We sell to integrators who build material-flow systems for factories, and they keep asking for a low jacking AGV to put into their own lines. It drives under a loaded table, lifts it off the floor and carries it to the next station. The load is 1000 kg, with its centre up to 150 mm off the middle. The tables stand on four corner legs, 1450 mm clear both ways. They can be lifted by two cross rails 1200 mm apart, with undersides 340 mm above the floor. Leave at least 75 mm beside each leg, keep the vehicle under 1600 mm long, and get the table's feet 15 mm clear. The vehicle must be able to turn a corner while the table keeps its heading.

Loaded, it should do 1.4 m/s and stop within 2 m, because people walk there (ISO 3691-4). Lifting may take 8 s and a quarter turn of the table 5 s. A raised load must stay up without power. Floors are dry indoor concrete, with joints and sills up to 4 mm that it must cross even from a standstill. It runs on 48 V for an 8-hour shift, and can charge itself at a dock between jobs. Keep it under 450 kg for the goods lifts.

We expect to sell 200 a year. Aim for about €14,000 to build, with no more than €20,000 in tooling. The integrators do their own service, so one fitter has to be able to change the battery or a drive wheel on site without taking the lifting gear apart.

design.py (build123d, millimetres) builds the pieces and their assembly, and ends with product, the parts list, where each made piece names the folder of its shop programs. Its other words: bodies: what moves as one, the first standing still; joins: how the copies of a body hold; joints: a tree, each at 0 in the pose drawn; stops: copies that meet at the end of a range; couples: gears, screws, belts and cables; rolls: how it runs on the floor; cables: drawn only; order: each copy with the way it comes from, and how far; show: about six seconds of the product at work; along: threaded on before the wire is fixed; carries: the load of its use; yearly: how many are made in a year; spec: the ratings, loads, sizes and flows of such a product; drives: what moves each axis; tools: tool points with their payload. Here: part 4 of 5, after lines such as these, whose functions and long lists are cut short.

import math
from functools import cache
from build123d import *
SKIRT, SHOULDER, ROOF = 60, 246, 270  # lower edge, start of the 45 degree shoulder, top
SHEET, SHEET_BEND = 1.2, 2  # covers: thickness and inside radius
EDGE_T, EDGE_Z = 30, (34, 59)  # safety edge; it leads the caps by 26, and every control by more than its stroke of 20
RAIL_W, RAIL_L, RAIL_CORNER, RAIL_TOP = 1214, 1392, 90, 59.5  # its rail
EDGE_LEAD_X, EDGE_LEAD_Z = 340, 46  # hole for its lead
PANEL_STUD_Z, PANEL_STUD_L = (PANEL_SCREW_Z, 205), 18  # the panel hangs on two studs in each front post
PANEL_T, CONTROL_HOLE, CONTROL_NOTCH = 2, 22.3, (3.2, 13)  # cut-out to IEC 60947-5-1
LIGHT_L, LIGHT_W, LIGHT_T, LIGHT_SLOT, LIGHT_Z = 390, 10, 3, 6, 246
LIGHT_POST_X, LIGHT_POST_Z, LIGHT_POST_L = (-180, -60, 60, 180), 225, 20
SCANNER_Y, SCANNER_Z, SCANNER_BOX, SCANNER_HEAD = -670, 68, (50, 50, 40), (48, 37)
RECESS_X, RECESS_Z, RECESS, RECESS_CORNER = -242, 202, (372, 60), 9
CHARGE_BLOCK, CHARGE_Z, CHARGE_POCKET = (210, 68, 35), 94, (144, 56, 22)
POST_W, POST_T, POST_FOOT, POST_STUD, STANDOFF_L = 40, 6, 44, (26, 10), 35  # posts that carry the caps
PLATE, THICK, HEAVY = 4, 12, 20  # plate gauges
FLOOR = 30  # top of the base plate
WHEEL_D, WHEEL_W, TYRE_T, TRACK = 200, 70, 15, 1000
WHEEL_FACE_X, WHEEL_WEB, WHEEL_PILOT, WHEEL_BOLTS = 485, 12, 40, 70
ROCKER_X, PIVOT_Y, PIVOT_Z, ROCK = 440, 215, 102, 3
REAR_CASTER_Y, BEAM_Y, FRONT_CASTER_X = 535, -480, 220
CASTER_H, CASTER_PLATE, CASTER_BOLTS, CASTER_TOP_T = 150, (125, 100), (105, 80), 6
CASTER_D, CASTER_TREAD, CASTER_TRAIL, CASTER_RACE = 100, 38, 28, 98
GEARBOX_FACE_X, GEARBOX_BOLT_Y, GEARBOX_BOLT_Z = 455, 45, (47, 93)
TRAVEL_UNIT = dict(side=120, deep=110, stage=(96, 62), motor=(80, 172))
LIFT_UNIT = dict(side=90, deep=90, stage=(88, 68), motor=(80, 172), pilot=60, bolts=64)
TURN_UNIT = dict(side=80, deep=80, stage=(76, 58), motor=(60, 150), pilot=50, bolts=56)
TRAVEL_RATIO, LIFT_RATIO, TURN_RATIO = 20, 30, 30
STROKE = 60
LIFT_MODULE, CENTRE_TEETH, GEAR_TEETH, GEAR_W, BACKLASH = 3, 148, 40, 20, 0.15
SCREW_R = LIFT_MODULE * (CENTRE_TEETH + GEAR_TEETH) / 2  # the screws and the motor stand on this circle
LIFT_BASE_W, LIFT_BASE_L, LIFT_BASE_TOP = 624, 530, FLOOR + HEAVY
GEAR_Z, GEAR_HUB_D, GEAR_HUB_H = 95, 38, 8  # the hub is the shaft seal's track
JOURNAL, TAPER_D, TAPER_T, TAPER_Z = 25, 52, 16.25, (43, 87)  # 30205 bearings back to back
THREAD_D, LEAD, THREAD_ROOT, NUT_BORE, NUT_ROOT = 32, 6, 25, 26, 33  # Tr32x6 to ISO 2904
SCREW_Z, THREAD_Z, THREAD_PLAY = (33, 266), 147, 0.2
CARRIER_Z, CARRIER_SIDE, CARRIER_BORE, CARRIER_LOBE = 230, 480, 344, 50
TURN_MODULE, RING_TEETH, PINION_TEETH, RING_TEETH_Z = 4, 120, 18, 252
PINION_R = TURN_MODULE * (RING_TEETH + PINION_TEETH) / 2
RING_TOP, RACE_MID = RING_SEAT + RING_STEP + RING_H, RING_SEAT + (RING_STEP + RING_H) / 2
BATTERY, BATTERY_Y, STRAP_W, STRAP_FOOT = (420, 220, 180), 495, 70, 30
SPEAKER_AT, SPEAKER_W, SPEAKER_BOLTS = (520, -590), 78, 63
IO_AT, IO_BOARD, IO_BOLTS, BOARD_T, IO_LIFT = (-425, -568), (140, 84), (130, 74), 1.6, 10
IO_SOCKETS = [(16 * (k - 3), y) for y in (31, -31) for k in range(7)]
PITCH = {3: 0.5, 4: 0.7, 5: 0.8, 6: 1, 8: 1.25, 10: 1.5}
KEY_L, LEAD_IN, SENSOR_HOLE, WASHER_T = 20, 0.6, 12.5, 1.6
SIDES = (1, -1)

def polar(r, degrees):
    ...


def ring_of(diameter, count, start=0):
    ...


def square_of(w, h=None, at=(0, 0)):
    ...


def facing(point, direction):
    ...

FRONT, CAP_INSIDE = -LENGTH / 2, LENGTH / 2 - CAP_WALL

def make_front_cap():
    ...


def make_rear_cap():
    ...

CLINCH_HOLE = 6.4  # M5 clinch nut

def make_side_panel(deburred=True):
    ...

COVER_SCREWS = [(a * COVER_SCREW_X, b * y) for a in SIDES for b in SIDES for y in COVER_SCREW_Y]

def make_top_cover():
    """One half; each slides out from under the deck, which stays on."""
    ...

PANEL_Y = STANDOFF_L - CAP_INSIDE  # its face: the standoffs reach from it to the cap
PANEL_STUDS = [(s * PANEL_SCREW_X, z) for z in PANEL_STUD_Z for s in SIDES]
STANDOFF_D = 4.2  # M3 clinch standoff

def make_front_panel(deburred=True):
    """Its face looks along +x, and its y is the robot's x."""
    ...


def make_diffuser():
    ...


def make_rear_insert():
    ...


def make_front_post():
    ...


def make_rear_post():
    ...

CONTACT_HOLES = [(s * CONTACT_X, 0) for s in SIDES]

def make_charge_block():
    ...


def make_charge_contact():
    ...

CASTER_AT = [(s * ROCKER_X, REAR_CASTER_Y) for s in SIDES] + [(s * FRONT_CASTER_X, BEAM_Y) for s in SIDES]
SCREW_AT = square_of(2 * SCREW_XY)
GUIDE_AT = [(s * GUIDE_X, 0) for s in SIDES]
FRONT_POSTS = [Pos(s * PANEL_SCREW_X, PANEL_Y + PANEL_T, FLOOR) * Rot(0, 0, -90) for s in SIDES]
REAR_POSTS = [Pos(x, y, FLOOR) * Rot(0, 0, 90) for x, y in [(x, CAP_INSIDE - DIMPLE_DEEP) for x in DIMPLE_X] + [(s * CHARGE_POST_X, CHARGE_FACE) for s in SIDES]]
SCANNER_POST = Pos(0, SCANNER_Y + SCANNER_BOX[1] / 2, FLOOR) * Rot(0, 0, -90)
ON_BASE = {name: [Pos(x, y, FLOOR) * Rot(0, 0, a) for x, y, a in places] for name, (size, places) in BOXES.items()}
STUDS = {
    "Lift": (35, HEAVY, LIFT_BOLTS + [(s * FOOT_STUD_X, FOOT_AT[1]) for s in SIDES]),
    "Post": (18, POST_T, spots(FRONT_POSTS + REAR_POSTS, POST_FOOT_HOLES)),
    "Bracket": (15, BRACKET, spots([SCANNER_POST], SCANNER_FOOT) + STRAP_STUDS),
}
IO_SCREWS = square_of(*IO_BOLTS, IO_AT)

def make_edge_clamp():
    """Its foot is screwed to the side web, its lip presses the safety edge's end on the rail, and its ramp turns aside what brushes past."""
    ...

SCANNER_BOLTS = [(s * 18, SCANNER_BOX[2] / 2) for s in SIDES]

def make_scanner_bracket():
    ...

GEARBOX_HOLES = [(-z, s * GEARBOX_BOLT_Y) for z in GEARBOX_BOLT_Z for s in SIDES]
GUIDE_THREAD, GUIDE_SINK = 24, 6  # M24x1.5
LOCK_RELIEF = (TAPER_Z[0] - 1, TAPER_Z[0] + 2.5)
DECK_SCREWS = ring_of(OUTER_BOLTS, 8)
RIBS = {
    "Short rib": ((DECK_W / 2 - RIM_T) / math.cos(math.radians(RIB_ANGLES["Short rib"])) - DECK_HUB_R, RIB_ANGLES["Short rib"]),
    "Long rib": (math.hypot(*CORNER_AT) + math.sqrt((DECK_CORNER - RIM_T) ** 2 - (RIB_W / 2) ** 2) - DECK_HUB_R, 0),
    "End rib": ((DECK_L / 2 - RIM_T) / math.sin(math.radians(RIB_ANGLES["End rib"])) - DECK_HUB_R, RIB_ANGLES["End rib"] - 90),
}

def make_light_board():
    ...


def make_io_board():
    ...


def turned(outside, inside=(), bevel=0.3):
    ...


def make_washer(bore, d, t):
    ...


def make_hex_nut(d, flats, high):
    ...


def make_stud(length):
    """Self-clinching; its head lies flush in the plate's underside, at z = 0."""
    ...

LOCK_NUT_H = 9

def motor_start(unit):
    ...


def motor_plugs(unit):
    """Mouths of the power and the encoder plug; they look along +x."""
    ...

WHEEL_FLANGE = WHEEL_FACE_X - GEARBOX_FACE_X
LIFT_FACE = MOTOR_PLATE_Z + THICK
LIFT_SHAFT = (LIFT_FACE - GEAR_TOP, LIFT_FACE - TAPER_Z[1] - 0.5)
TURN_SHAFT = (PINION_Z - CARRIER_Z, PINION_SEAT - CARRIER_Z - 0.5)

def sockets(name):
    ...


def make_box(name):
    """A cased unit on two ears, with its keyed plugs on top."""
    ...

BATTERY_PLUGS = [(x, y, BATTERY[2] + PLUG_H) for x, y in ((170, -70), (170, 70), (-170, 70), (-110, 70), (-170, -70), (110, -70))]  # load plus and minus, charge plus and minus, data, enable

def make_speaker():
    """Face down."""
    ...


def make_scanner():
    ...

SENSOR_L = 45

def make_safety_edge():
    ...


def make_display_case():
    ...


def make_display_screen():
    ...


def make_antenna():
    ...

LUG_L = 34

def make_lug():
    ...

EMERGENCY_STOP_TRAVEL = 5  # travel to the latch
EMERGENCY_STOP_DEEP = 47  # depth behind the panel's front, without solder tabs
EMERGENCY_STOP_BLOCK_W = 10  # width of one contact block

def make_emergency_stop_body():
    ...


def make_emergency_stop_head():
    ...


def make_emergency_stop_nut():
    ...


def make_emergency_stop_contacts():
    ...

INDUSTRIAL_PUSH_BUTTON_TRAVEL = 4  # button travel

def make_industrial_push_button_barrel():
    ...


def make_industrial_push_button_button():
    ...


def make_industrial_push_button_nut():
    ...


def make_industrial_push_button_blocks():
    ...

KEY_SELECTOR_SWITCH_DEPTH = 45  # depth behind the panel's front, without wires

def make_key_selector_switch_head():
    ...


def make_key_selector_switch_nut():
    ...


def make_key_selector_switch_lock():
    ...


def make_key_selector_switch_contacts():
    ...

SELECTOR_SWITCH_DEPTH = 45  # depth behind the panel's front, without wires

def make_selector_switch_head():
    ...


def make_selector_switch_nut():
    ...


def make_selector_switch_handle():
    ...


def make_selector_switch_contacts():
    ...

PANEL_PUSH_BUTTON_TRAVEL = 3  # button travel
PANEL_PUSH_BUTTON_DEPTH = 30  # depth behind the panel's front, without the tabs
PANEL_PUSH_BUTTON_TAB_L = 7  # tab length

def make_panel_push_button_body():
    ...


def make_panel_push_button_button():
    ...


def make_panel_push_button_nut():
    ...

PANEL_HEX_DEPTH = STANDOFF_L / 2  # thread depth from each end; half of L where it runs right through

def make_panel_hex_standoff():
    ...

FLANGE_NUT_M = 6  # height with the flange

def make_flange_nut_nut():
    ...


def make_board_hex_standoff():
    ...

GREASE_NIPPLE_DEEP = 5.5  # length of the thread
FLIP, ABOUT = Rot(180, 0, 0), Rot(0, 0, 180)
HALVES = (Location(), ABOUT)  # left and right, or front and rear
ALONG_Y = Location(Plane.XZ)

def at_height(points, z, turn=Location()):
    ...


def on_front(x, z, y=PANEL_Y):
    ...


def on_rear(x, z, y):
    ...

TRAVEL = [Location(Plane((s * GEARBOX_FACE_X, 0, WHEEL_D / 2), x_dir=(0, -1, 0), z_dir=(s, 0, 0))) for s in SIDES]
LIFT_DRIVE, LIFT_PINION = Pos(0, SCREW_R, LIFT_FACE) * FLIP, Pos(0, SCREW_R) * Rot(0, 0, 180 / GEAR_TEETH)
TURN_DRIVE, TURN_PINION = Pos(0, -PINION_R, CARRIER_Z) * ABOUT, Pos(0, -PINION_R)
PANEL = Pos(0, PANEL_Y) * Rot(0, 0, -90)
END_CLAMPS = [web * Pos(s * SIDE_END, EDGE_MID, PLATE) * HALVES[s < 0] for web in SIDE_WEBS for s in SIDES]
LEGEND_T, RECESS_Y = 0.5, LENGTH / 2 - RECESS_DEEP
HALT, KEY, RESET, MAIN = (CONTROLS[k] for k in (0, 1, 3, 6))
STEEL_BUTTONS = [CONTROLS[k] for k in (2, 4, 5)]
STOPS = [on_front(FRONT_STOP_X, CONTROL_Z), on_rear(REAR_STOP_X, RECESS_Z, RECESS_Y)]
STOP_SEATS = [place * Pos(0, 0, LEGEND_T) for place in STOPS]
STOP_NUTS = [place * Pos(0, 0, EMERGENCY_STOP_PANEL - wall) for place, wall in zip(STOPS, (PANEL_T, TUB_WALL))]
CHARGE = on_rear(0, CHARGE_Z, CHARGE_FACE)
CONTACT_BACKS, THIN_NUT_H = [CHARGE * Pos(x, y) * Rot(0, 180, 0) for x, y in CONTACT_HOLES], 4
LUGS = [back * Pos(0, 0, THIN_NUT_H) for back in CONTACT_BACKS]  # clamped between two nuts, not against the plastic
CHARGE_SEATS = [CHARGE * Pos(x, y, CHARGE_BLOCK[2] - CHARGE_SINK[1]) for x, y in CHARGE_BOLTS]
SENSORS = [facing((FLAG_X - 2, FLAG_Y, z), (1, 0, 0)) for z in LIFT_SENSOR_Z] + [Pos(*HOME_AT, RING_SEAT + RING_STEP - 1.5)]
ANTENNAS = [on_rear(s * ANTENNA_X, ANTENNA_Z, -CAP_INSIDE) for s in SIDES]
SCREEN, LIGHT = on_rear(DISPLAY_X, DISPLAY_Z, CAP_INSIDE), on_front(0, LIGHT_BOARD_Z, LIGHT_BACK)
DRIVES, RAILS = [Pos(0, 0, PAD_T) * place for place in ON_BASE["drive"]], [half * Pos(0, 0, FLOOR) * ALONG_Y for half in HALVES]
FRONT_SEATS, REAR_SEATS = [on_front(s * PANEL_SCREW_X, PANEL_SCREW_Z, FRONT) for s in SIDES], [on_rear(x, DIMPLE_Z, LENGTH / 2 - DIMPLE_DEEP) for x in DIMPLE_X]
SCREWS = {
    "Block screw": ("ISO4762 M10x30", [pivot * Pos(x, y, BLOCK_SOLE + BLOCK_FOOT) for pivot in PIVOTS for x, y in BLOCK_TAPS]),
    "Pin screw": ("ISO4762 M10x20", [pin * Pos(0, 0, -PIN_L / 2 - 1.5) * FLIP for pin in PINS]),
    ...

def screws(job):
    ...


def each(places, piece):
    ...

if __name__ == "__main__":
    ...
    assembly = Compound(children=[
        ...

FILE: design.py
        *each(ON_BASE["chopper"], make_box("chopper")),  # Brake chopper
        Pos(*SPEAKER_AT, FLOOR) * make_speaker(),  # Speaker-1
        *each(at_height(IO_SCREWS, FLOOR), make_board_hex_standoff()),  # Board standoff
        Pos(*IO_AT, FLOOR + IO_LIFT) * make_io_board(),  # IO board-1
        SCANNER_POST * make_scanner_bracket(),  # Scanner bracket-1
        Pos(0, SCANNER_Y, SCANNER_Z) * make_scanner(),  # Laser scanner-1
        *each(FRONT_POSTS, make_front_post()),  # Front post
        *each([on_front(x, z, PANEL_Y + PANEL_T + POST_T) for x, z in PANEL_STUDS], make_stud(PANEL_STUD_L)),  # Panel stud
        *each([on_front(x, z) for x, z in PANEL_STUDS[:2]], make_panel_hex_standoff()),  # Panel standoff
        *each([on_front(x, z) for x, z in PANEL_STUDS[2:]], make_flange_nut_nut()),  # Panel nut
        *each(REAR_POSTS, make_rear_post()),  # Rear post
        CHARGE * make_charge_block(),  # Charge block-1
        *each([CHARGE * Pos(x, y, CHARGE_BLOCK[2] - CHARGE_POCKET[2]) for x, y in CONTACT_HOLES], make_charge_contact()),  # Charge contact
        *each(CONTACT_BACKS, make_hex_nut(8, 13, THIN_NUT_H)),  # Thin nut
        *each(LUGS, make_lug()),  # Cable lug
        *each([lug * Pos(0, 0, 1.5) for lug in LUGS], make_hex_nut(8, 13, 6.8)),  # Contact nut
        PANEL * make_front_panel(),  # Front panel-1
        on_front(0, LIGHT_Z) * make_diffuser(),  # Diffuser-1
        *each([on_rear(x, LIGHT_POST_Z, PANEL_Y) for x in LIGHT_POST_X], turned([(STANDOFF_D, 0, LIGHT_POST_L)], [(3, 0, LIGHT_POST_L)], 0.05)),  # Light standoff
        LIGHT * make_light_board(),  # Light board-1
        *each([HALT, RESET], make_industrial_push_button_barrel()),  # Push button barrel
        HALT * make_industrial_push_button_button(),  # Halt button cap-1
        RESET * make_industrial_push_button_button(),  # Reset button cap-1
        *each([HALT, RESET], make_industrial_push_button_nut()),  # Push button nut
        *each([HALT, RESET], make_industrial_push_button_blocks()),  # Push button contacts
        KEY * make_key_selector_switch_head(),  # Key switch barrel-1
        KEY * make_key_selector_switch_lock(),  # Key switch key-1
        KEY * make_key_selector_switch_nut(),  # Key switch nut-1
        KEY * make_key_selector_switch_contacts(),  # Key switch contacts-1
        MAIN * make_selector_switch_head(),  # Main switch barrel-1
        MAIN * make_selector_switch_handle(),  # Main switch handle-1
        MAIN * make_selector_switch_nut(),  # Main switch nut-1
        MAIN * make_selector_switch_contacts(),  # Main switch contacts-1
        *each(STEEL_BUTTONS, make_panel_push_button_body()),  # Steel button barrel
        *each(STEEL_BUTTONS, make_panel_push_button_button()),  # Steel button cap
        *each(STEEL_BUTTONS, make_panel_push_button_nut()),  # Steel button nut
        STOPS[0] * make_washer(CONTROL_HOLE, 60, LEGEND_T),  # Front legend ring-1
        STOPS[1] * make_washer(CONTROL_HOLE, 52, LEGEND_T),  # Rear legend ring-1
        *each(STOP_SEATS, make_emergency_stop_body()),  # Stop button barrel
        *each(STOP_SEATS, make_emergency_stop_head()),  # Stop button head
        *each(STOP_NUTS, make_emergency_stop_nut()),  # Stop button nut
        *each(STOP_SEATS, make_emergency_stop_contacts()),  # Stop button contacts
        Location() * make_front_cap(),  # Front cap-1
        *each(ANTENNAS, make_antenna()),  # Antenna
        ABOUT * make_rear_cap(),  # Rear cap-1
        on_rear(RECESS_X, RECESS_Z, CAP_INSIDE) * make_rear_insert(),  # Rear insert-1
        SCREEN * make_display_case(),  # Display case-1
        SCREEN * make_display_screen(),  # Display screen-1
        *each([half * Pos(0, 0, EDGE_Z[0]) * ALONG_Y for half in HALVES], make_safety_edge()),  # Safety edge
        *each(END_CLAMPS, make_edge_clamp()),  # Edge clamp
        *each(HALVES, make_side_panel()),  # Side panel
        *each(at_height(COVER_SCREWS, ROOF - SHEET, FLIP), turned([(CLINCH_HOLE, -0.9, 0), (8.7, 0, 2)], [(5, -0.9, 2)], 0.05)),  # Clinch nut
        *each(CHARGE_SEATS, make_washer(6.4, 12, WASHER_T)),  # Charge washer
        *each(FRONT_SEATS, make_washer(6.4, 12, WASHER_T)),  # Front washer
        *each(REAR_SEATS, make_washer(6.4, 12, WASHER_T)),  # Rear washer
        *each([half * Pos(0, 0, ROOF) for half in HALVES], make_top_cover()),  # Top cover
        *screws("Block screw"),  # Block screw
        *screws("Pin screw"),  # Pin screw
        *screws("Gearbox screw"),  # Gearbox screw
        *screws("Wheel screw"),  # Wheel screw
        *screws("Caster screw"),  # Caster screw
        *screws("Bridge screw"),  # Bridge screw
        *screws("Housing screw"),  # Housing screw
        *screws("Clamp screw"),  # Clamp screw
        *screws("Camera screw"),  # Camera screw
        *screws("Pillar screw"),  # Pillar screw
        *screws("Motor screw"),  # Motor screw
        *screws("End screw"),  # End screw
        *screws("Pinion screw"),  # Pinion screw
        *screws("Carrier screw"),  # Carrier screw
        *screws("Flag screw"),  # Flag screw
        *screws("Ring screw"),  # Ring screw
        *screws("Pane screw"),  # Pane screw
        *screws("Deck screw"),  # Deck screw
        *screws("Edge screw"),  # Edge screw
        *screws("Guard screw"),  # Guard screw
        *screws("Tray screw"),  # Tray screw
        *screws("Unit screw"),  # Unit screw
        *screws("Speaker screw"),  # Speaker screw
        *screws("Scanner screw"),  # Scanner screw
        *screws("Board screw"),  # Board screw
        *screws("Charge screw"),  # Charge screw
        *screws("Front screw"),  # Front screw
        *screws("Rear screw"),  # Rear screw
        *screws("Side screw"),  # Side screw
        *screws("Cover screw"),  # Cover screw
    ])


# ---------------------------------------------------------------- the product
def n(piece, *numbers):
    """Names of copies: n("Pin", 1, 2) or n("Pin", range(1, 5))."""
    return [f"{piece}-{k}" for item in numbers or (1,) for k in (item if isinstance(item, range) else [item])]


def lot(piece, k, size):
    """The k-th lot of that many copies."""
    return n(piece, range(size * (k - 1) + 1, size * k + 1))


def every(job):
    return lot(job, 1, len(SCREWS[job][1]))


def all_studs():
    return [copy for job, (length, grip, places) in STUDS.items() for copy in lot(f"{job} stud", 1, len(places))]


def made(name, material, finish, *threads):
    return {name: {"folder": name.lower().replace(" ", "_"), "material": material, "finish": finish, **({"threads": list(threads)} if threads else {})}}


def bought(name, what, material, finish, grams, *threads):
    return {name: {"bought": what, "material": material, "finish": finish, "grams": grams, **({"threads": list(threads)} if threads else {})}}


def thread(d, start, end, pitch=None, male=False):
    return {"male": male, "d": d, "pitch": pitch or PITCH[d], "from": list(start), "to": list(end)}


def tapped(d, points, z0, z1):
    return [thread(d, (x, y, z0), (x, y, z1)) for x, y in points]


def axial(d, z0, z1, pitch=None, male=False):
    return thread(d, (0, 0, z0), (0, 0, z1), pitch, male)


def gearmotor(name, what, grams, case_threads, output_threads):
    return (bought(f"{name} gearbox", what, "aluminium", "aluminium", grams[0], *case_threads) | bought(f"{name} servo", what, "aluminium", "black paint", grams[1])
            | bought(f"{name} rotor", what, "steel", "bright steel", grams[2]) | bought(f"{name} output", what, "steel", "bright steel", grams[3], *output_threads))


def control(name, what, barrel, nut, pitch=1.5, material="PA6", finish="black plastic"):
    """The threaded barrel of a 22 mm control and its nut; barrel and nut: where their threads begin and end."""
    return bought(f"{name} barrel", what, material, finish, 12, axial(22, *barrel, pitch, True)) | bought(f"{name} nut", what, material, "grey plastic", 3, axial(22, *nut, pitch))


S355, S235, DC01, CRMO, ALU = "structural steel S355", "mild steel S235", "steel DC01", "alloy steel 42CrMo4", "aluminium 6061-T6"
RED, BLACK, FRAME, ARM, ZINC = "#d9321f paint", "black paint", "#26282b paint", "#565b61 paint", "zinc steel"
CASTER = "twin-wheel AGV swivel castor, 100 x 38 polyurethane wheels, 150 high, plate 125 x 100, 450 kg"
WHEEL = "AGV drive wheel 200 x 70, polyurethane on a steel core, 900 kg"
SLEWING = "sealed four-point slewing ring 352 x 488 x 42, outside teeth m4 z120, zero mark, 250 kN"
TAPER, RACE = "taper roller bearing 30205, 25 x 52 x 16.25", "sealed ball bearing 61830-2RS, 150 x 190 x 20"
DISPLAY_UNIT, STEEL_BUTTON = "touch display 4.3 inch, 24 V 3 W", "panel push button 22 mm, momentary, flush, 5 A"
STOP_BUTTON, PUSH_BUTTON = "emergency stop button 22 mm, 40 mm head, twist release, 2 NC", "industrial push button 22 mm, momentary, flush, 1 NO, lit 24 V"
TRIM, FLANGE_NUT = "edge trim, U-section 7 x 6 for 4 mm plate, cut to length", "serrated flange nut M6, class 8, zinc plated, DIN 6923"
KEY_SWITCH, MAIN_SWITCH = "panel key switch 22 mm, 3 positions, maintained, 2 NO", "panel selector switch 22 mm, 2 positions, maintained, 1 NO + 1 NC"

PIECES = (
    made("Base plate", S355, FRAME) | made("Long web", S355, FRAME) | made("Cross web", S355, FRAME) | made("Nose web", S355, FRAME) | made("Side web", S355, FRAME)
    | made("Bearer", S355, FRAME) | made("Rocker pad", S355, FRAME) | made("Beam pad", S355, FRAME) | made("Bumper rail", S235, FRAME)
    | made("Rocker arm", S355, ARM) | made("Beam arm", S355, ARM) | made("Gearbox plate", S355, ARM) | made("Caster plate", S355, ARM) | made("Pivot boss", S355, ARM)
    | made("Pivot block", S355, "blackened steel") | made("Pivot pin", CRMO, "ground steel") | made("Wheel guard", DC01, ZINC)
    | made("Lift base", ALU, "aluminium") | made("Screw housing", "steel C45", "blackened steel") | made("Lift screw", "steel C45", "bright steel", axial(JOURNAL, SCREW_Z[0], LOCK_RELIEF[0], 1.5, True))
    | made("Lift nut", "phosphor bronze", "bronze") | made("Guide bush", "phosphor bronze", "bronze")
    | made("Guide post", CRMO, "ground steel", axial(GUIDE_THREAD, FLOOR + 1, LIFT_BASE_TOP - GUIDE_SINK, 1.5, True))
    | made("Screw gear", CRMO, "blackened steel") | made("Centre gear", CRMO, "blackened steel") | made("Turn pinion", CRMO, "blackened steel")
    | made("Centre hub", ALU, "aluminium") | made("Clamp ring", S355, ZINC) | made("Camera bracket", S235, BLACK) | made("Pillar", "free-cutting steel 11SMnPb30", ZINC)
    | made("Motor foot", ALU, "aluminium") | made("Cable bridge", S235, ZINC) | made("Stop washer", "wear steel 450 HB", "blackened steel") | made("Gear guard", "acrylic", "clear")
    | made("Motor plate", ALU, "aluminium") | made("Carrier", S355, ARM) | made("Lift flag", S235, ZINC)
    | made("Deck skin", S355, "#2b2d31 paint") | made("Deck hub", S355, BLACK) | made("Short rib", S355, BLACK) | made("Long rib", S355, BLACK) | made("Deck rim", S235, BLACK)
    | made("End rib", S355, BLACK) | made("Deck spider", S355, BLACK) | made("Deck sleeve", S235, BLACK)
    | made("Cable tray", DC01, ZINC) | made("Battery strap", S235, ZINC) | made("Thermal pad", "silicone", "#8fa3b8 plastic") | made("Scanner bracket", S235, BLACK)
    | made("Front post", S235, ZINC) | made("Rear post", S235, ZINC) | made("Charge block", "acetal (POM)", "black plastic") | made("Charge contact", "copper", "silver")
    | made("Front cap", "ABS", RED) | made("Rear cap", "ABS", RED) | made("Side panel", DC01, RED) | made("Top cover", "aluminium 5052-H32", BLACK)
    | made("Front panel", S355, BLACK) | made("Rear insert", "ABS", "black plastic") | made("Diffuser", "acrylic", "#5cf0a0 plastic")
    | made("Light board", "FR4", "green plastic") | made("IO board", "FR4", "green plastic") | made("Edge clamp", S235, BLACK)
    | gearmotor("Travel", "servo gearmotor 48 V 750 W 3000 rpm 2.4 N m, multi-turn absolute encoder and brake, right-angle planetary gearbox 20:1", (4300, 2700, 700, 1800),
                [thread(8, (y, s * TRAVEL_UNIT["side"] / 2, z), (y, s * (TRAVEL_UNIT["side"] / 2 - 16), z)) for z, y in GEARBOX_HOLES for s in SIDES],
                tapped(8, ring_of(WHEEL_BOLTS, 6, 30), WHEEL_FLANGE, WHEEL_FLANGE - 18))
    | gearmotor("Lift", "servo gearmotor 48 V 750 W 3000 rpm 2.4 N m, multi-turn absolute encoder and brake, right-angle planetary gearbox 30:1", (3200, 2700, 700, 900),
                tapped(6, square_of(LIFT_UNIT["bolts"]), 0, -14), [axial(10, LIFT_SHAFT[1], LIFT_SHAFT[1] - 22)])
    | gearmotor("Turn", "servo gearmotor 48 V 400 W 3000 rpm 1.27 N m, multi-turn absolute encoder and brake, right-angle planetary gearbox 30:1", (2100, 1400, 350, 600),
                tapped(6, square_of(TURN_UNIT["bolts"]), 0, -14), [axial(8, TURN_SHAFT[1], TURN_SHAFT[1] - 22)])
    | bought("Wheel core", WHEEL, "steel", "black paint", 3400) | bought("Wheel tyre", WHEEL, "polyurethane", "#e06a1c plastic", 720)
    | bought("Caster top", CASTER, "steel", ZINC, 1000) | bought("Caster fork", CASTER, "steel", ZINC, 1050) | bought("Caster wheels", CASTER, "polyurethane on aluminium", "#7a2a22 plastic", 1100)
    | bought("Slewing ring inner", SLEWING, "hardened steel", "bright steel", 8800)
    | bought("Slewing ring outer", SLEWING, "hardened steel", "blackened steel", 12200, *tapped(8, DECK_SCREWS, RING_TOP, RING_TOP - 22))
    | bought("Screw bearing cup", TAPER, "bearing steel 100Cr6", "ground steel", 50) | bought("Screw bearing cone", TAPER, "bearing steel 100Cr6", "ground steel", 100)
    | bought("Centre bearing inner", RACE, "bearing steel 100Cr6", "ground steel", 620) | bought("Centre bearing outer", RACE, "bearing steel 100Cr6", "ground steel", 530)
    | bought("Pivot bush", "flanged composite bush 30 x 34 x 26, flange 42", "mild steel strip with sintered bronze and PTFE lining", "tin-plated steel", 46)
    | bought("Rubber buffer", "stop buffer 40 x 12, polyurethane 90 Shore A, one M8 x 10 stud", "polyurethane rubber", "black rubber", 38, axial(8, 0, -10, male=True))
    | bought("Shaft seal", "rotary shaft seal 38 x 52 x 7, type AS, nbr", "rubber", "black rubber", 15.3)
    | bought("Grease nipple", "grease nipple M6, DIN 71412 A, straight", "zinc steel", ZINC, 3.1, axial(6, -GREASE_NIPPLE_DEEP, 0, male=True))
    | bought("Lock nut", "bearing lock nut KMK 5, M25x1.5, with locking insert", "steel", "blackened steel", 30, axial(JOURNAL, 0, LOCK_NUT_H, 1.5))
    | {f"{job} stud": {"bought": f"STUD M6x{length}"} for job, (length, grip, places) in STUDS.items()}
    | {"Panel stud": {"bought": f"STUD M6x{PANEL_STUD_L}"}}
    | bought("Flange nut", FLANGE_NUT, "steel, class 8", ZINC, 3.8, axial(6, 0, FLANGE_NUT_M)) | bought("Panel nut", FLANGE_NUT, "steel, class 8", ZINC, 3.8, axial(6, 0, FLANGE_NUT_M))
    | bought("Weld nut", "hexagon weld nut M8, DIN 929", S235, FRAME, 6, axial(8, -0.9, 6.5))
    | bought("End trim", TRIM, "rubber EPDM", "black rubber", 16) | bought("Middle trim", TRIM, "rubber EPDM", "black rubber", 18) | bought("Cross trim", TRIM, "rubber EPDM", "black rubber", 23)
    | bought("Lead grommet", "rubber grommet for a 50 mm hole, 4 mm panel", "rubber EPDM", "black rubber", 5)
    | bought("Service grommet", "rubber grommet, blind, for a 50 mm hole, 4 mm panel", "rubber NBR", "black rubber", 19)
    | bought("Pane washer", "large or penny washer ISO7093 M5, 15 x 1.2, zinc steel", "mild steel", ZINC, 1.5)
    | bought("Gear key", "parallel key DIN6885 A 8 x 7 x 20, steel C45", "steel C45", "bright steel", 8)
    | bought("Pinion key", "parallel key DIN6885 A 6 x 6 x 20, steel C45", "steel C45", "bright steel", 5)
    | bought("Pin washer", "large or penny washer M10, 40 x 1.5, zinc steel", "mild steel", ZINC, 14)
    | bought("End washer", "large or penny washer ISO7093 M10, 30 x 2.5, zinc steel", "mild steel", ZINC, 12)
    | bought("Pinion washer", "large or penny washer ISO7093 M8, 24 x 2, zinc steel", "mild steel", ZINC, 6)
    | bought("Sensor nut", "hex lock nut M12x1, 15 across flats, 2.5 high", "brass", "nickel", 2, axial(12, 0, 2.5, 1))
    | bought("Panel standoff", "hexagon standoff M6 x 35, female-female, 10 across flats, brass", "brass", "brass", 19, axial(6, 0, PANEL_HEX_DEPTH), axial(6, STANDOFF_L, PANEL_HEX_DEPTH))
    | bought("Board standoff", "male-female hexagon standoff M3 x 10 + 6, 5.5 across flats, brass", "brass", "brass", 2, axial(3, -0.75, -6, male=True), axial(3, IO_LIFT, IO_LIFT - 6))
    | bought("Cable lug", "tubular cable lug M8, 10 mm2, 60 A", "copper", "tin", 9)
    | bought("Battery", "lithium iron phosphate battery pack 48 V 36 Ah, 100 A, 200 A peak, with BMS protection, isolating relay in plus with an enable input, charge fuse, shunt and thermistors", "steel case", "#23456e paint", 19000)
    | bought("Servo drive", "servo drive 48 V 25 A, 75 A peak, 24 V logic supply, CANopen, safe torque off, encoder output, brake output with a terminal for outside control", "aluminium", "dark grey paint", 500)
    | bought("Main controller", "fanless vehicle controller 24 V 25 W with Wi-Fi, CAN and audio output", "aluminium", "aluminium", 1100)
    | bought("Safety controller", "two-channel safety controller 24 V 6 W, with speed monitor for two encoders and two 2 A brake outputs", "PC", "yellow plastic", 520)
    | bought("Network switch", "Ethernet switch, 4 ports with passive power, 24 V 3 W", "steel", "dark grey paint", 220)
    | bought("Converter", "DC-DC converter 48 V to 24 V 240 W, with remote off input", "aluminium", "aluminium", 500)
    | bought("Fuse panel", "fuse panel 58 V, 80 A main fuse, seven branch fuses and a minus bar", "PBT", "black plastic", 380)
    | bought("Inertial sensor", "inertial sensor 24 V 1 W, CAN", "aluminium", "orange paint", 60)
    | bought("Contactor", "sealed DC contactor 48 V 100 A, 24 V coil with suppressor, mirror contact, sense tap", "PA6", "black plastic", 330)
    | bought("Precharge unit", "precharge unit 48 V: fused 22 ohm 50 W resistor, 24 V relay and a bus-ready output", "aluminium", "aluminium", 140)
    | bought("Diode module", "diode redundancy module 60 V, two inputs of 10 A, one output", "aluminium", "aluminium", 110)
    | bought("Brake chopper", "brake chopper for a 48 V bus, on at 57 V, with 1 ohm 200 W resistor and its thermal switch, 5 kJ a stop", "aluminium", "aluminium", 900)
    | bought("Speaker", "full-range loudspeaker 78 mm, 8 ohm, 10 W, cast frame", "aluminium", "black paint", 180)
    | bought("Laser scanner", "obstacle laser scanner 24 V 4 W, 10 m", "PC", "black plastic", 130, *[thread(4, (x, SCANNER_BOX[1] / 2, z), (x, SCANNER_BOX[1] / 2 - 9, z)) for x, z in SCANNER_BOLTS])
    | bought("Code camera", "code reading camera with ring light, 24 V 4 W, Ethernet", "aluminium", "black paint", 170)
    | bought("Proximity sensor", "inductive proximity sensor M12x1, 4 mm, 24 V PNP", "brass", "nickel", 25, axial(12, 0, -SENSOR_L, 1, True))
    | bought("Antenna", "self-adhesive Wi-Fi antenna 2.4 and 5 GHz", "ABS", "black plastic", 12)
    | bought("Display case", DISPLAY_UNIT, "ABS", "black plastic", 150) | bought("Display screen", DISPLAY_UNIT, "glass", "#8f9bff plastic", 45)
    | bought("Safety edge", "safety edge 25 x 30, 1.4 m, switches in 4 mm, 16 mm overtravel, two corners preformed to R90, blind ends, self-adhesive, 8k2 end resistor", "rubber EPDM", "black rubber", 650)
    | bought("Front legend ring", "yellow legend disc 60 mm for a 22 mm stop button", "PVC", "yellow plastic", 2)
    | bought("Rear legend ring", "yellow legend disc 52 mm for a 22 mm stop button", "PVC", "yellow plastic", 2)
    | control("Stop button", STOP_BUTTON, (-0.5, -13), (-2, -8)) | bought("Stop button head", STOP_BUTTON, "PA6", "red plastic", 14) | bought("Stop button contacts", STOP_BUTTON, "PA6", "grey plastic", 28)
    | control("Push button", PUSH_BUTTON, (-1, -14), (-2, -7)) | bought("Push button contacts", PUSH_BUTTON, "PA6", "grey plastic", 30)
    | bought("Halt button cap", PUSH_BUTTON, "PC", "#a01828 plastic", 2.5) | bought("Reset button cap", PUSH_BUTTON, "PC", "blue plastic", 2.5)
    | control("Key switch", KEY_SWITCH, (-2, -16), (-2, -7)) | bought("Key switch key", KEY_SWITCH, "zinc alloy", "chrome", 24) | bought("Key switch contacts", KEY_SWITCH, "PA6", "grey plastic", 31)
    | control("Main switch", MAIN_SWITCH, (-2, -16), (-2, -7)) | bought("Main switch handle", MAIN_SWITCH, "PA6", "#a01828 plastic", 7) | bought("Main switch contacts", MAIN_SWITCH, "PA6", "grey plastic", 31)
    | control("Steel button", STEEL_BUTTON, (0, -16), (-2, -5), 1, "stainless steel 304", "stainless steel") | bought("Steel button cap", STEEL_BUTTON, "stainless steel 304", "stainless steel", 5)
    | {"Camera nut": {"bought": "ISO4032 M4"}, "Thin nut": {"bought": "ISO4035 M8"}, "Contact nut": {"bought": "ISO4032 M8"}, "Clinch nut": {"bought": "CLINCH M5"},
       "Ring dowel": {"bought": "ISO2338 8x24"}, "Block dowel": {"bought": "ISO2338 8x20"}, "Gearbox dowel": {"bought": "ISO2338 8x20"},
       "Charge washer": {"bought": "ISO7089 M6"}, "Front washer": {"bought": "ISO7089 M6"}, "Rear washer": {"bought": "ISO7089 M6", "finish": "blackened steel"}, "Light standoff": {"bought": "STANDOFF M3x20", "finish": "blackened steel"}}
    | {job: {"bought": name} for job, (name, places) in SCREWS.items()}
)
PIECES["Lift base"]["threads"] = [thread(GUIDE_THREAD, (x, y, 0), (x, y, HEAVY - GUIDE_SINK), 1.5) for x, y in GUIDE_AT]
PIECES["Front screw"]["finish"] = "stainless steel"
for job in ("Rear screw", "Side screw", "Cover screw", "Deck screw", "Edge screw"):
    PIECES[job]["finish"] = "blackened steel"

UP, DOWN, AHEAD, ASTERN = [0, 0, 1], [0, 0, -1], [0, -1, 0], [0, 1, 0]
HANDS = {1: "left", 2: "right"}
FOUR = range(1, 5)
DECK_RIBS = [copy for name in RIBS for copy in n(name, FOUR)]


def unit_of(name, k=1):
    return [f"{name} {part}-{k}" for part in ("gearbox", "servo", "rotor", "output")]


def caster_seat(k):
    return n("Caster plate", k) + n("Caster top", k) + lot("Caster screw", k, 4)


BODIES = {"frame": n("Base plate")}
for k, hand in HANDS.items():
    BODIES[f"{hand} rocker"] = (n("Rocker arm", k) + n("Pivot boss", k) + lot("Pivot bush", k, 2) + n("Gearbox plate", k) + lot("Gearbox dowel", k, 2) + lot("Gearbox screw", k, 4)
                                + unit_of("Travel", k)[:2] + caster_seat(k))
    BODIES[f"{hand} wheel"] = n("Travel output", k) + n("Wheel core", k) + n("Wheel tyre", k) + lot("Wheel screw", k, 6)
    BODIES[f"{hand} rotor"] = n("Travel rotor", k)
BODIES["cross beam"] = n("Beam arm") + n("Pivot boss", 3) + lot("Pivot bush", 3, 2) + caster_seat(3) + caster_seat(4)
for k in FOUR:
    BODIES[f"caster {k}"] = n("Caster fork", k)
    BODIES[f"caster wheels {k}"] = n("Caster wheels", k)
    BODIES[f"screw {k}"] = n("Lift screw", k) + n("Screw gear", k) + n("Gear key", k) + n("Screw bearing cone", k, k + 4) + n("Lock nut", k)
BODIES |= {
    "centre gear": n("Centre gear") + n("Centre bearing outer"),
    "lift pinion": n("Lift output") + n("Screw gear", 5) + n("Gear key", 5) + n("End washer") + n("End screw", 3),
    "lift rotor": n("Lift rotor"),
    "carrier": (n("Carrier") + n("Lift nut", FOUR) + n("Guide bush", 1, 2) + lot("Grease nipple", 1, 6) + every("Carrier screw") + n("Lift flag") + every("Flag screw") + n("Proximity sensor", 3) + n("Sensor nut", 5, 6)
                + unit_of("Turn")[:2] + lot("Motor screw", 2, 4) + n("Slewing ring inner") + every("Ring screw") + n("Ring dowel", 1, 2) + n("Gear guard") + n("Pane washer", FOUR) + every("Pane screw")),
    "turn pinion": n("Turn output") + n("Turn pinion") + n("Pinion key") + n("Pinion washer") + n("Pinion screw"),
    "turn rotor": n("Turn rotor"),
    "deck": n("Deck skin") + n("Deck hub") + n("Deck spider") + n("Deck sleeve") + DECK_RIBS + n("Deck rim", 1, 2) + n("Slewing ring outer") + every("Deck screw"),
}


def hinge(name, on, at, axis, moves=None, **more):
    return {"name": name, "type": "hinge", "on": on, "moves": moves or name, "at": list(at), "axis": axis, **more}


SUSPENSION = dict(range=[-ROCK, ROCK], holds_by="load")  # the floor sets them
JOINTS = [
    *[joint for s, hand in zip(SIDES, HANDS.values()) for joint in (
        hinge(f"{hand} rocker", "frame", (s * ROCKER_X, PIVOT_Y, PIVOT_Z), [1, 0, 0], **SUSPENSION),
        hinge(f"{hand} wheel", f"{hand} rocker", (s * TRACK / 2, 0, WHEEL_D / 2), [1, 0, 0]),
        hinge(f"{hand} rotor", f"{hand} rocker", (s * (GEARBOX_FACE_X - TRAVEL_UNIT["deep"] / 2), -motor_start(TRAVEL_UNIT), WHEEL_D / 2), [0, 1, 0]))],
    hinge("cross beam", "frame", (0, BEAM_Y, PIVOT_Z), [0, 1, 0], **SUSPENSION),
    *[joint for k, (x, y), on in zip(FOUR, CASTER_AT, ("left rocker", "right rocker", "cross beam", "cross beam")) for joint in (
        hinge(f"caster {k}", on, (x, y, CASTER_H - 16), UP),
        hinge(f"caster wheels {k}", f"caster {k}", (x, y + CASTER_TRAIL, CASTER_D / 2), [1, 0, 0]))],
    {"name": "lift", "type": "slide", "on": "frame", "moves": "carrier", "at": [0, 0, CARRIER_Z], "axis": UP, "range": [0, STROKE]},
    *[hinge(f"screw {k}", "frame", (x, y, sum(TAPER_Z) / 2), UP) for k, (x, y) in zip(FOUR, SCREW_AT)],
    hinge("centre gear", "frame", (0, 0, GEAR_Z), UP),
    hinge("lift pinion", "frame", (0, SCREW_R, LIFT_FACE), UP),
    hinge("lift rotor", "frame", (motor_start(LIFT_UNIT), SCREW_R, LIFT_FACE + LIFT_UNIT["deep"] / 2), [1, 0, 0]),
    hinge("deck turn", "carrier", (0, 0, RACE_MID), UP, moves="deck"),
    hinge("turn pinion", "carrier", (0, -PINION_R, CARRIER_Z), UP),
    hinge("turn rotor", "carrier", (-motor_start(TURN_UNIT), -PINION_R, CARRIER_Z - TURN_UNIT["deep"] / 2), [1, 0, 0]),
]
# The controls: name, moving part, place, and its travel or the ends of its turn. The stop buttons also latch, and let go with a twist
for name, copy, place, travel in (
        ("front stop", "Stop button head-1", STOPS[0], EMERGENCY_STOP_TRAVEL), ("rear stop", "Stop button head-2", STOPS[1], EMERGENCY_STOP_TRAVEL),
        ("halt", "Halt button cap-1", HALT, INDUSTRIAL_PUSH_BUTTON_TRAVEL), ("reset", "Reset button cap-1", RESET, INDUSTRIAL_PUSH_BUTTON_TRAVEL),
        *[(name, f"Steel button cap-{k + 1}", STEEL_BUTTONS[k], PANEL_PUSH_BUTTON_TRAVEL) for k, name in enumerate(("start", "raise", "lower"))],
        ("key switch", "Key switch key-1", KEY, [-45, 45]), ("main switch", "Main switch handle-1", MAIN, [0, 90])):
    BODIES[name] = [copy]
    motion = dict(range=travel) if "switch" in name else dict(type="slide", range=[0, travel])
    JOINTS.append(hinge(name, "frame", place.position, [round(-v) for v in place.z_axis.direction], **motion))


def couple(follows, drive, ratio, between, **more):
    return {"follows": follows, "drive": drive, "ratio": ratio, "between": between, **more}


COUPLES = [
    *[couple(f"{hand} rotor", f"{hand} wheel", TRAVEL_RATIO, unit_of("Travel", k)[2:], unit=True) for k, hand in HANDS.items()],
    *[couple(f"screw {k}", "lift", -360 / LEAD, n("Lift screw", k) + n("Lift nut", k)) for k in FOUR],
    couple("centre gear", "screw 1", -GEAR_TEETH / CENTRE_TEETH, n("Centre gear") + n("Screw gear")),
    couple("lift pinion", "centre gear", -CENTRE_TEETH / GEAR_TEETH, n("Screw gear", 5) + n("Centre gear")),
    couple("lift rotor", "lift pinion", LIFT_RATIO, unit_of("Lift")[2:], unit=True),
    couple("turn pinion", "deck turn", -RING_TEETH / PINION_TEETH, n("Turn pinion") + n("Slewing ring outer")),
    couple("turn rotor", "turn pinion", TURN_RATIO, unit_of("Turn")[2:], unit=True),
]


def joined(kind, these, *others):
    return [[a, b, kind] for a in these for b in others]


ARMS, PADS = n("Rocker arm", 1, 2) + n("Beam arm"), n("Rocker pad", 1, 2) + n("Beam pad")
# Frame, rockers, beam and deck are MIG fillet-welded; the ribs and rims of the deck are stitched, and it is pressed flat before its hub is faced
JOINS = [
    *joined("weld", n("Long web", 1, 2) + n("Cross web", 1, 2) + n("Nose web") + n("Side web", 1, 2) + n("Rocker pad", 1, 2) + n("Beam pad") + n("Bumper rail", 1, 2), "Base plate-1"),
    *joined("weld", n("Bearer", 1, 2), "Base plate-1", *n("Long web", 1, 2)),
    *[j for k in HANDS for j in joined("weld", lot("Weld nut", k, 4), f"Side web-{k}")],  # by the spot welder
    *joined("press", all_studs(), "Base plate-1"),  # self-clinching, before the frame is welded
    *joined("weld", n("Cross web", 1, 2), *n("Long web", 1, 2), *n("Side web", 1, 2)), *joined("weld", n("Long web", 1, 2), "Nose web-1"),
    *joined("weld", n("Cross web", 2) + n("Nose web"), "Beam pad-1"),
    *[j for k in HANDS for j in joined("weld", n("Long web", k) + n("Side web", k), f"Rocker pad-{k}") + joined("weld", n("Pivot boss", k) + n("Gearbox plate", k) + n("Caster plate", k), f"Rocker arm-{k}")],
    *joined("weld", n("Pivot boss", 3) + n("Caster plate", 3, 4), "Beam arm-1"),
    *joined("weld", n("Deck hub") + DECK_RIBS + n("Deck rim", 1, 2) + n("Deck sleeve"), "Deck skin-1"),
    *joined("weld", DECK_RIBS, "Deck hub-1", "Deck spider-1"), ["Deck spider-1", "Deck hub-1", "weld"],
    *[j for name in RIBS for j in joined("weld", n(name, 2, 3), "Deck rim-1") + joined("weld", n(name, 1, 4), "Deck rim-2")],
    *[j for k, pad in enumerate(PADS, 1) for j in joined("press", lot("Block dowel", k, 2), pad)],
    *[j for k in HANDS for j in joined("press", lot("Gearbox dowel", k, 2), f"Gearbox plate-{k}")], *[[f"Shaft seal-{k}", f"Screw housing-{k}", "press"] for k in FOUR],
    *[j for k in (1, 2, 3) for j in joined("press", lot("Pivot bush", k, 2), f"Pivot boss-{k}")],  # sold oversize for an H7 bore, and drawn as pressed in
    *[[f"Pivot pin-{k}", f"Pivot block-{2 * k - 1}", "press"] for k in (1, 2, 3)],
    ["Centre bearing outer-1", "Centre gear-1", "press"], ["Ring dowel-1", "Carrier-1", "press"], ["Ring dowel-2", "Slewing ring inner-1", "press"],
    *[j for k in HANDS for j in joined("press", lot("Clinch nut", k, 4), f"Side panel-{k}")], *joined("press", n("Light standoff", FOUR), "Front panel-1"),  # self-clinching: the sheet flows into their grooves
    *[j for k in HANDS for j in joined("press", n("Panel stud", k, k + 2), f"Front post-{k}")],  # self-clinching, after the posts are plated
    ["Rear insert-1", "Rear cap-1", "glue"],  # solvent cement, before the cap is painted
    ["Diffuser-1", "Front panel-1", "glue"], *joined("glue", n("Antenna", 1, 2), "Front cap-1"), ["Display case-1", "Rear cap-1", "glue"],
    *[[f"Safety edge-{k}", f"Bumper rail-{k}", "glue"] for k in (1, 2)],  # each other glue is double-sided acrylic tape, whose thickness is left out
]


def put(copies, way=UP, travel=40, **more):
    return {"put": copies, "from": way, "travel": travel, **more}


def one_by_one(copies, way=UP, travel=40):
    return [put([copy], way, travel) for copy in copies]


def aside(name, steps, way=UP, travel=300):
    return [{"group": name, "steps": steps}, put([f"@{name}"], way, travel)]

def pivot_steps(k, out):
    back = [-v for v in out]
    return [put(n("Pivot bush", 2 * k - 1), out), put(n("Pivot bush", 2 * k), back), *aside(f"pin {k}", [{"put": n("Pivot block", 2 * k - 1)}, put(n("Pivot pin", k), out, 130)], out, 130),
            put(n("Pivot block", 2 * k), back), put(n("Pin washer", k), back), put(n("Pin screw", k), back)]


def caster_steps(k):
    return [put(n("Caster top", k) + n("Caster fork", k) + n("Caster wheels", k), DOWN),
            *[{"put": lot("Caster screw", 2 * k - (s > 0), 2), "path": [[0, 0, -25], [40 * s, 0, 0]]} for s in SIDES]]


def rocker_steps(k, out):
    return [{"put": n("Rocker arm", k)}, put(n("Pivot boss", k), out, 60), put(n("Gearbox plate", k), DOWN, 15), put(n("Caster plate", k), DOWN, 15), put(lot("Gearbox dowel", k, 2), DOWN, 25), *pivot_steps(k, out),
            put(unit_of("Travel", k), DOWN), put(lot("Gearbox screw", k, 4)), put(n("Wheel core", k) + n("Wheel tyre", k), out), put(lot("Wheel screw", k, 6), out), *caster_steps(k)]


def outward(k):
    return [math.copysign(1, SCREW_AT[k - 1][0]), 0, 0]


def screw_steps(k):
    return [*aside(f"screw {k}", [{"put": n("Lift screw", k)}, put(n("Gear key", k), outward(k), 15), put(n("Screw gear", k), DOWN, 100)], UP, 100),
            put(n("Screw bearing cup", k + 4) + n("Screw bearing cone", k + 4), DOWN), put(n("Lock nut", k), DOWN)]


def control_steps(name, head, k=1, out=AHEAD):
    back = [-v for v in out]
    return [put(n(f"{name} barrel", k) + [head], out, 45), put(n(f"{name} nut", k), back, 45), *([put(n(f"{name} contacts", k), back, 25)] if f"{name} contacts" in PIECES else [])]


LIFT_STEPS = [
    {"put": n("Lift base")}, put(n("Screw housing", FOUR) + n("Centre hub")), put(every("Housing screw")),
    *[put(n("Screw bearing cup", k) + n("Screw bearing cone", k)) for k in FOUR], put(n("Shaft seal", FOUR)),
    *aside("centre gear", [{"put": n("Centre gear")}, put(n("Centre bearing inner") + n("Centre bearing outer"), DOWN)], UP, 40), put(n("Clamp ring")), put(n("Clamp screw", 1, 2)),
    *aside("cameras", [{"put": n("Camera bracket")}, put(n("Code camera", 1)), put(n("Code camera", 2), DOWN, 70), put(every("Camera screw")), put(n("Camera nut", FOUR), DOWN, 20)], UP, 60),
    put(n("Clamp screw", 3, 4)), *[step for k in FOUR for step in screw_steps(k)], put(n("Pillar", 2, 4) + n("Guide post", 1, 2) + n("Cable bridge")), put(every("Bridge screw")),
    *aside("lift drive", [{"put": n("Motor plate")}, put(unit_of("Lift"), UP, 60), put(lot("Motor screw", 1, 4), DOWN), put(n("Gear key", 5), [*polar(1, 180 / GEAR_TEETH), 0], 10),
                          put(n("Screw gear", 5), DOWN), put(n("End washer"), DOWN), put(n("End screw", 3), DOWN),
                          put(n("Pillar", 1, 3), DOWN), put(n("Motor foot"), DOWN), put(n("Pillar screw", 1, 3), UP, 110)], UP, 200),
    put(n("Pillar screw", 2, 4), UP, 110), *[put(n("Lift nut", k), UP, 108, lead=LEAD, at=[x, y, 0]) for k, (x, y) in zip(FOUR, SCREW_AT)],
    put(n("Guide bush", 1, 2), UP, 110), put(n("Stop washer", 1, 2)), put(n("End screw", 1, 2)),
    *[put(n("Grease nipple", k), outward(k), 15) for k in FOUR], put(n("Grease nipple", 5, 6), AHEAD, 15),
    *aside("carrier", [{"put": n("Carrier")}, put(n("Ring dowel", 1)), put(unit_of("Turn"), DOWN, 50), put(lot("Motor screw", 2, 4)), put(n("Pinion key"), [1, 0, 0], 8),
                       put(n("Turn pinion")), put(n("Pinion washer")), put(n("Pinion screw")), put(n("Lift flag"), DOWN), put(every("Flag screw"), DOWN),
                       put(n("Proximity sensor", 3), DOWN), put(n("Sensor nut", 5), DOWN), put(n("Sensor nut", 6))], UP, 180),
    put(every("Carrier screw")), *aside("slewing ring", [{"put": n("Slewing ring inner") + n("Slewing ring outer")}, put(n("Ring dowel", 2), DOWN)], UP, 40), put(every("Ring screw"), UP, 50),
    put(n("Gear guard"), UP, 50), put(n("Pane washer", FOUR)), put(every("Pane screw")),
]
PANEL_STEPS = [
    {"put": n("Front panel")}, put(n("Light standoff", FOUR), AHEAD, 25), put(n("Diffuser"), AHEAD, 10), put(n("Light board"), ASTERN), put(lot("Board screw", 2, 4), ASTERN),
    *control_steps("Push button", "Halt button cap-1"), *control_steps("Push button", "Reset button cap-1", 2), *control_steps("Key switch", "Key switch key-1"),
    *control_steps("Main switch", "Main switch handle-1"), *[step for k in (1, 2, 3) for step in control_steps("Steel button", f"Steel button cap-{k}", k)],
    put(n("Front legend ring"), AHEAD), *control_steps("Stop button", "Stop button head-1"),
]
LIFT_NUTS = len(STUDS["Lift"][2])
# Every screw from M5 up, and the guide posts, are set with thread locker; those in plastic covers are tightened by hand.
# The battery strap's four nuts are drawn evenly to 1 N m, with thread locker.
# The four lift nuts are brought to one height by re-meshing their gears: a tooth is 0.15 mm. The screws' bearings are packed with grease.
ORDER = [
    {"put": n("Base plate")}, put(all_studs(), DOWN), put(n("Cross web", 1, 2)), put(n("Long web", 1, 2), UP, 260), put(n("Nose web"), UP, 260), put(PADS, UP, 260),
    *[step for k, s in zip(HANDS, SIDES) for step in aside(f"side web {k}", [{"put": n("Side web", k)}, put(lot("Weld nut", k, 4), [-s, 0, 0], 15)], UP, 140)],
    put(n("Bearer", 1, 2), UP, 260), put(n("Bumper rail", 1, 2)), put(n("Rubber buffer", range(1, 7)) + n("Block dowel", range(1, 7))),
    put(n("End trim", FOUR) + n("Middle trim", range(1, 7)) + n("Lead grommet"), [1, 0, 0], 10), put(n("Cross trim", range(1, 7)), AHEAD, 9),
    *aside("left rocker", rocker_steps(1, [1, 0, 0])), *aside("right rocker", rocker_steps(2, [-1, 0, 0])),
    *aside("cross beam", [{"put": n("Beam arm")}, put(n("Pivot boss", 3), AHEAD, 60), put(n("Caster plate", 3, 4), DOWN, 15), *pivot_steps(3, AHEAD), *caster_steps(3), *caster_steps(4)]),
    put(every("Block screw")), put(n("Proximity sensor", 1, 2), [1, 0, 0], 50), put(n("Sensor nut", 1, 2), [1, 0, 0], 20), put(n("Sensor nut", 3, 4), [-1, 0, 0], 40),
    *aside("lift", LIFT_STEPS), put(n("Flange nut", range(1, LIFT_NUTS + 1))), put(n("Service grommet", FOUR), DOWN, 10),
    put(n("Wheel guard", 1, 2), UP, 200), put(every("Guard screw")),
    put(n("Cable tray", 1, 2), UP, 80), put(lot("Tray screw", 1, 3), [1, 0, 0], 15), put(lot("Tray screw", 2, 3), [-1, 0, 0], 15),
    put(n("Thermal pad", FOUR), UP, 250), put(n("Servo drive", FOUR), UP, 250),
    put(n("Main controller") + n("Safety controller") + n("Network switch") + n("Converter") + n("Fuse panel") + n("Inertial sensor") + n("Contactor", 1, 2) + n("Precharge unit") + n("Speaker") + n("Battery"), UP, 250),
    put(n("Diode module") + n("Brake chopper"), UP, 250),
    put(every("Unit screw") + every("Speaker screw") + n("Board standoff", FOUR)), put(n("IO board"), UP, 250), put(lot("Board screw", 1, 4)),
    *aside("scanner", [{"put": n("Scanner bracket")}, put(n("Laser scanner"), AHEAD), put(every("Scanner screw"), ASTERN)]),
    *[step for k in HANDS for step in aside(f"front post {k}", [{"put": n("Front post", k)}, put(n("Panel stud", k, k + 2), ASTERN, 25)], UP, 250)],
    put(n("Rear post", range(1, 7)) + n("Battery strap"), UP, 250), put(n("Flange nut", range(LIFT_NUTS + 1, len(all_studs()) + 1))),
    *aside("charge port", [{"put": n("Charge block")}, put(n("Charge contact", 1, 2), ASTERN, 60), put(n("Thin nut", 1, 2), AHEAD), put(n("Cable lug", 1, 2), AHEAD), put(n("Contact nut", 1, 2), AHEAD)], UP, 150),
    put(n("Charge washer", 1, 2), ASTERN), put(every("Charge screw"), ASTERN), *aside("front panel", PANEL_STEPS, AHEAD, 80), put(n("Panel nut", 1, 2) + n("Panel standoff", 1, 2), AHEAD),
    *aside("front cap", [{"put": n("Front cap")}, put(n("Antenna", 1, 2), ASTERN, 110)], AHEAD, 160), put(n("Front washer", 1, 2), AHEAD), put(every("Front screw"), AHEAD),
    *aside("rear cap", [{"put": n("Rear cap")}, put(n("Rear insert"), AHEAD, 110), put(n("Rear legend ring"), ASTERN), *control_steps("Stop button", "Stop button head-2", 2, ASTERN),
                        put(n("Display case") + n("Display screen"), AHEAD, 110)], ASTERN, 120),
    put(n("Rear washer", FOUR), ASTERN), put(every("Rear screw"), ASTERN), put(n("Safety edge", 1), AHEAD, 120), put(n("Safety edge", 2), ASTERN, 120),
    *[step for k, s in zip(HANDS, SIDES) for step in (
        *aside(f"side panel {k}", [{"put": n("Side panel", k)}, put(lot("Clinch nut", k, 4), DOWN, 15)], [s, 0, 0], 80), put(lot("Side screw", k, 4), [s, 0, 0]),
        put(lot("Edge clamp", k, 2), [s, 0, 0]), put(lot("Edge screw", k, 4), [s, 0, 0]))],
    put(n("Top cover", 1, 2)), put(every("Cover screw")),
    *aside("deck", [{"put": n("Deck skin")}, put(n("Deck hub") + n("Deck sleeve"), DOWN), put(DECK_RIBS, DOWN), *one_by_one(n("Deck rim", 1, 2), DOWN), put(n("Deck spider"), DOWN)], UP, 40),
    put(every("Deck screw")),
]


def socket(place, point, way=(0, 0, 1)):
    """A plug's mouth, and the way in which its lead leaves."""
    mouth = place * facing(point, way)
    return mouth.position, mouth.z_axis.direction


def tie(point, way):
    """An end of a lead's free loop."""
    return Vector(point), Vector(way)


def plugs(name, place=None):
    return [socket(place or ON_BASE[name][0], point) for point in sockets(name)]


def laid(d, start, moves, end, body="frame"):
    """Points along straight runs with bends of 3.5 diameters. "z150 x y": go to z = 150, then to the end's x, then to its y."""
    corners, r = [start[0]], 3.5 * d
    for move in moves.split():
        k, corner = "xyz".index(move[0]), list(corners[-1])
        corner[k] = float(move[1:]) if move[1:] else list(end[0])[k]
        corners.append(Vector(corner))
    points = [start]
    for before, corner, after in zip(corners, corners[1:], corners[2:]):
        a, b = (corner - before).normalized(), (after - corner).normalized()
        points += [(corner - a * r, a), (corner + (b - a) * (r - r / math.sqrt(2)), (a + b).normalized()), (corner + b * r, b)]
    points = [p for p, q in zip(points, points[1:] + [end]) if (p[0] - q[0]).length > 1] + [(end[0], -end[1])]
    return [[body, [round(v, 1) for v in point], [round(v, 3) for v in way]] for point, way in points]


def lead(kind, start, moves, end, *beyond):
    """beyond: the lead's run on a moving body, after a free loop."""
    d, colour = kind
    return {"d": d, "finish": f"{colour} rubber", "through": laid(d, start, moves, end) + (laid(d, *beyond) if beyond else [])}


PLUS, MINUS, CHARGE_PLUS, CHARGE_MINUS = (9, "red"), (9, "black"), (8, "red"), (8, "black")  # single cores of 16 and 10 mm2
FEED, MOTOR, LOGIC, LINK = (8, "grey"), (9, "orange"), (6, "black"), (6, "white")  # 2 x 2.5, 3 x 2.5 with a brake pair, 2 x 1, 4 x 0.5 mm2
ENCODER, BUS, NET, SAFE, SIGNAL, COAX = (6, "green"), (5, "purple"), (5, "blue"), (4, "yellow"), (4, "grey"), (3, "black")  # signal cores are 0.25 mm2
PACK = [socket(Pos(0, BATTERY_Y, FLOOR), point) for point in BATTERY_PLUGS]
FUSES, CONVERTER, COMPUTER, SAFETY, HUB, GYRO, PRECHARGE, DIODES, CHOPPER = map(plugs, ("fuses", "converter", "controller", "safety", "switch", "gyro", "precharge", "diodes", "chopper"))
MAIN_RELAY, CHARGE_RELAY = (plugs("contactor", place) for place in ON_BASE["contactor"])  # out, coil and mirror contact, in, tap on both terminals
LEFT_DRIVER, RIGHT_DRIVER, LIFT_DRIVER, TURN_DRIVER = (plugs("drive", place) for place in DRIVES)  # supply, bus out, bus in, encoder, motor, 24 V out, brake, encoder out, 24 V in
LEFT_MOTOR, RIGHT_MOTOR, LIFT_MOTOR, TURN_MOTOR = ([socket(place, point, (1, 0, 0)) for point in motor_plugs(unit)] for place, unit in (
    (TRAVEL[0], TRAVEL_UNIT), (TRAVEL[1], TRAVEL_UNIT), (LIFT_DRIVE, LIFT_UNIT), (TURN_DRIVE, TURN_UNIT)))
IO = [socket(Pos(*IO_AT, FLOOR + IO_LIFT), (x, y, BOARD_T)) for x, y in IO_SOCKETS]


def behind(place, deep, x=0, y=0):
    return socket(place, (x, y, -deep), (0, 0, -1))


PROBES = [behind(place, SENSOR_L) for place in SENSORS]
EDGES = [socket(place, (EDGE_LEAD_X, EDGE_LEAD_Z - FLOOR, RAIL_L / 2), (0, 0, -1)) for place in RAILS]
STOP_ENDS = [behind(place, EMERGENCY_STOP_DEEP, EMERGENCY_STOP_BLOCK_W / 2) for place in STOP_SEATS]
KEY_ENDS, MAIN_ENDS = ([behind(place, deep, x) for x in (-10, 10)] for place, deep in ((KEY, KEY_SELECTOR_SWITCH_DEPTH), (MAIN, SELECTOR_SWITCH_DEPTH)))
BUTTON_ENDS = [behind(place, PANEL_PUSH_BUTTON_DEPTH + PANEL_PUSH_BUTTON_TAB_L) for place in STEEL_BUTTONS]

# Rails
#   48 V, 80 A: the battery, through its BMS, its isolating relay and the 80 A main fuse, to the fuse panel; a 7.5 A branch feeds the converter through one diode of the diode module.
#     The main switch works that relay: when it is off, the pack's terminals are dead, and its second contact holds the converter off, on the dock too.
#   48 V switched, 80 A: through the main contactor to five slow branch fuses: 25 A each for the left, right and lift drives and the brake chopper, 15 A for the turn drive.
#     The precharge unit first fills the drives' capacitors through 22 ohm (2.5 A at most, 0.6 s); the contactor closes on its bus-ready signal.
#     The chopper hangs on the drives' side of the contactor and burns, from 57 V, what the pack won't take: it draws 57 A, and a stop gives 1.95 kW at most and 1.7 kJ.
#     If its resistor overheats, the thermal switch opens, and the safety controller stops the vehicle and drops the main contactor and the precharge relay.
#   24 V, 10 A: the converter. It feeds the safety controller and the drives' logic and encoders, which so stay alive at every stop,
#     and the I/O board, which passes it to controller, switch and sensors.
#   Charge, 54 V, 30 A: the rear contacts, dead until the I/O board closes the charge contactor. A wake-up lead takes the charger's plus through a 7.5 A fuse and the module's
#     other diode to the converter, so that the controls start and close the contactor though the pack is flat. Neither source can feed the other through the module.
# Motors: each of the left, right (20 A, 57 A peak), lift (20 A, 27 A peak) and turn (11 A, 22 A peak) servos has its own drive (25 A, 75 A peak), a motor cable
#   that also carries the brake's 24 V, and an encoder cable. The drives share one CAN cable with the two safe-torque-off channels.
#   The lift and turn drives work their own brakes. The travel brakes get their 24 V (0.5 A each) from the safety controller alone, through the drives' brake terminals.
# Safety controller: both stop buttons, both safety edges, the scanner, the reset button, the key's release contact, the chopper's thermal switch and both travel encoders.
#   At a trip the drives brake under power at 0.9 m/s2 (1240 N with the full load, for which the lighter wheel needs a friction of 0.39): 1.61 m from full speed
#   with 0.15 s of response. It watches that ramp, and takes the torque off and closes the brakes at standstill, or at once if a wheel leaves the ramp.
#   The brakes (3.2 N m) give 640 N a wheel and stop it within 1.85 m. The scanner's field is 2.2 m at full speed, and shrinks with the speed.
#   A stop button also drops the main contactor after the stop; its mirror contact is read before each restart.
# Key: in the middle, run; to the left, service, where raise and lower work only while they are held; to the right, the safety controller takes the torque off, and opens
#   the travel brakes when reset is pressed, so that the vehicle can be pushed. A stop button, an edge, the scanner or a speed over 0.3 m/s closes them at once, until the next reset.
# I/O board: halt, the key's service contact, start, raise and lower, the three proximity sensors; it switches the light board (0.12 A) and the charge contactor (0.3 A).
# Main controller: CAN, battery data, inertial sensor, speaker and antennas; cameras and display take data and power from the switch. There is no fan.
# Nothing is above 60 V, so nothing is earthed. The leads are tied to the trays, the bridge and the webs; the ties aren't drawn
CABLES = [
    lead(PLUS, PACK[0], "z255 x y z", FUSES[5]),  # battery plus to the main fuse
    lead(MINUS, PACK[1], "z255 y635 z190 x y z", FUSES[6]),  # battery minus to the minus bar
    lead(PLUS, FUSES[8], "z175 y635 x220 y560 x y z", MAIN_RELAY[2]),  # to the main contactor
    lead(PLUS, MAIN_RELAY[0], "z165 x155 z240 y x225 z170 x z", FUSES[7]),  # switched rail back to the branch fuses
    lead(FEED, FUSES[0], "z150 x355 z210 y-280 x z125 y z", LEFT_DRIVER[0]),  # left drive supply
    lead(FEED, FUSES[1], "z160 x365 y275 z220 y z145 x z", LIFT_DRIVER[0]),  # lift drive supply
    lead(FEED, FUSES[3], "z215 x-240 z150 x-335 z210 y-240 x z130 y z", RIGHT_DRIVER[0]),  # right drive supply
    lead(FEED, FUSES[4], "z215 x-245 z155 x-335 z220 y-355 z145 x y z", TURN_DRIVER[0]),  # turn drive supply
    lead(FEED, FUSES[11], "z115 y620 x y z", CHOPPER[0]),  # brake chopper, on the switched rail
    lead(LOGIC, FUSES[2], "z110 x340 y600 x y z", DIODES[0]),  # the pack's branch to its diode
    lead(LOGIC, FUSES[10], "z125 y x z", DIODES[1]),  # the wake-up branch to its diode
    lead(LOGIC, DIODES[2], "z255 y600 x345 y315 z210 y-340 x z130 y z", CONVERTER[4]),  # converter supply
    lead(CHARGE_PLUS, socket(LUGS[1], (0, LUG_L, 5), (0, 1, 0)), "z215 y545 x y z", CHARGE_RELAY[2]),  # charge plus
    lead(CHARGE_PLUS, CHARGE_RELAY[0], "z250 y x z", PACK[2]),  # charge plus, switched
    lead(LOGIC, CHARGE_RELAY[3], "z250 x220 y510 z185 y x z", FUSES[9]),  # wake-up from the charge contacts
    lead(LOGIC, MAIN_RELAY[3], "z130 x y z", PRECHARGE[1]),  # precharge, across the main contactor
    lead(CHARGE_MINUS, socket(LUGS[0], (0, LUG_L, 5), (0, 1, 0)), "z250 y x z", PACK[3]),  # charge minus
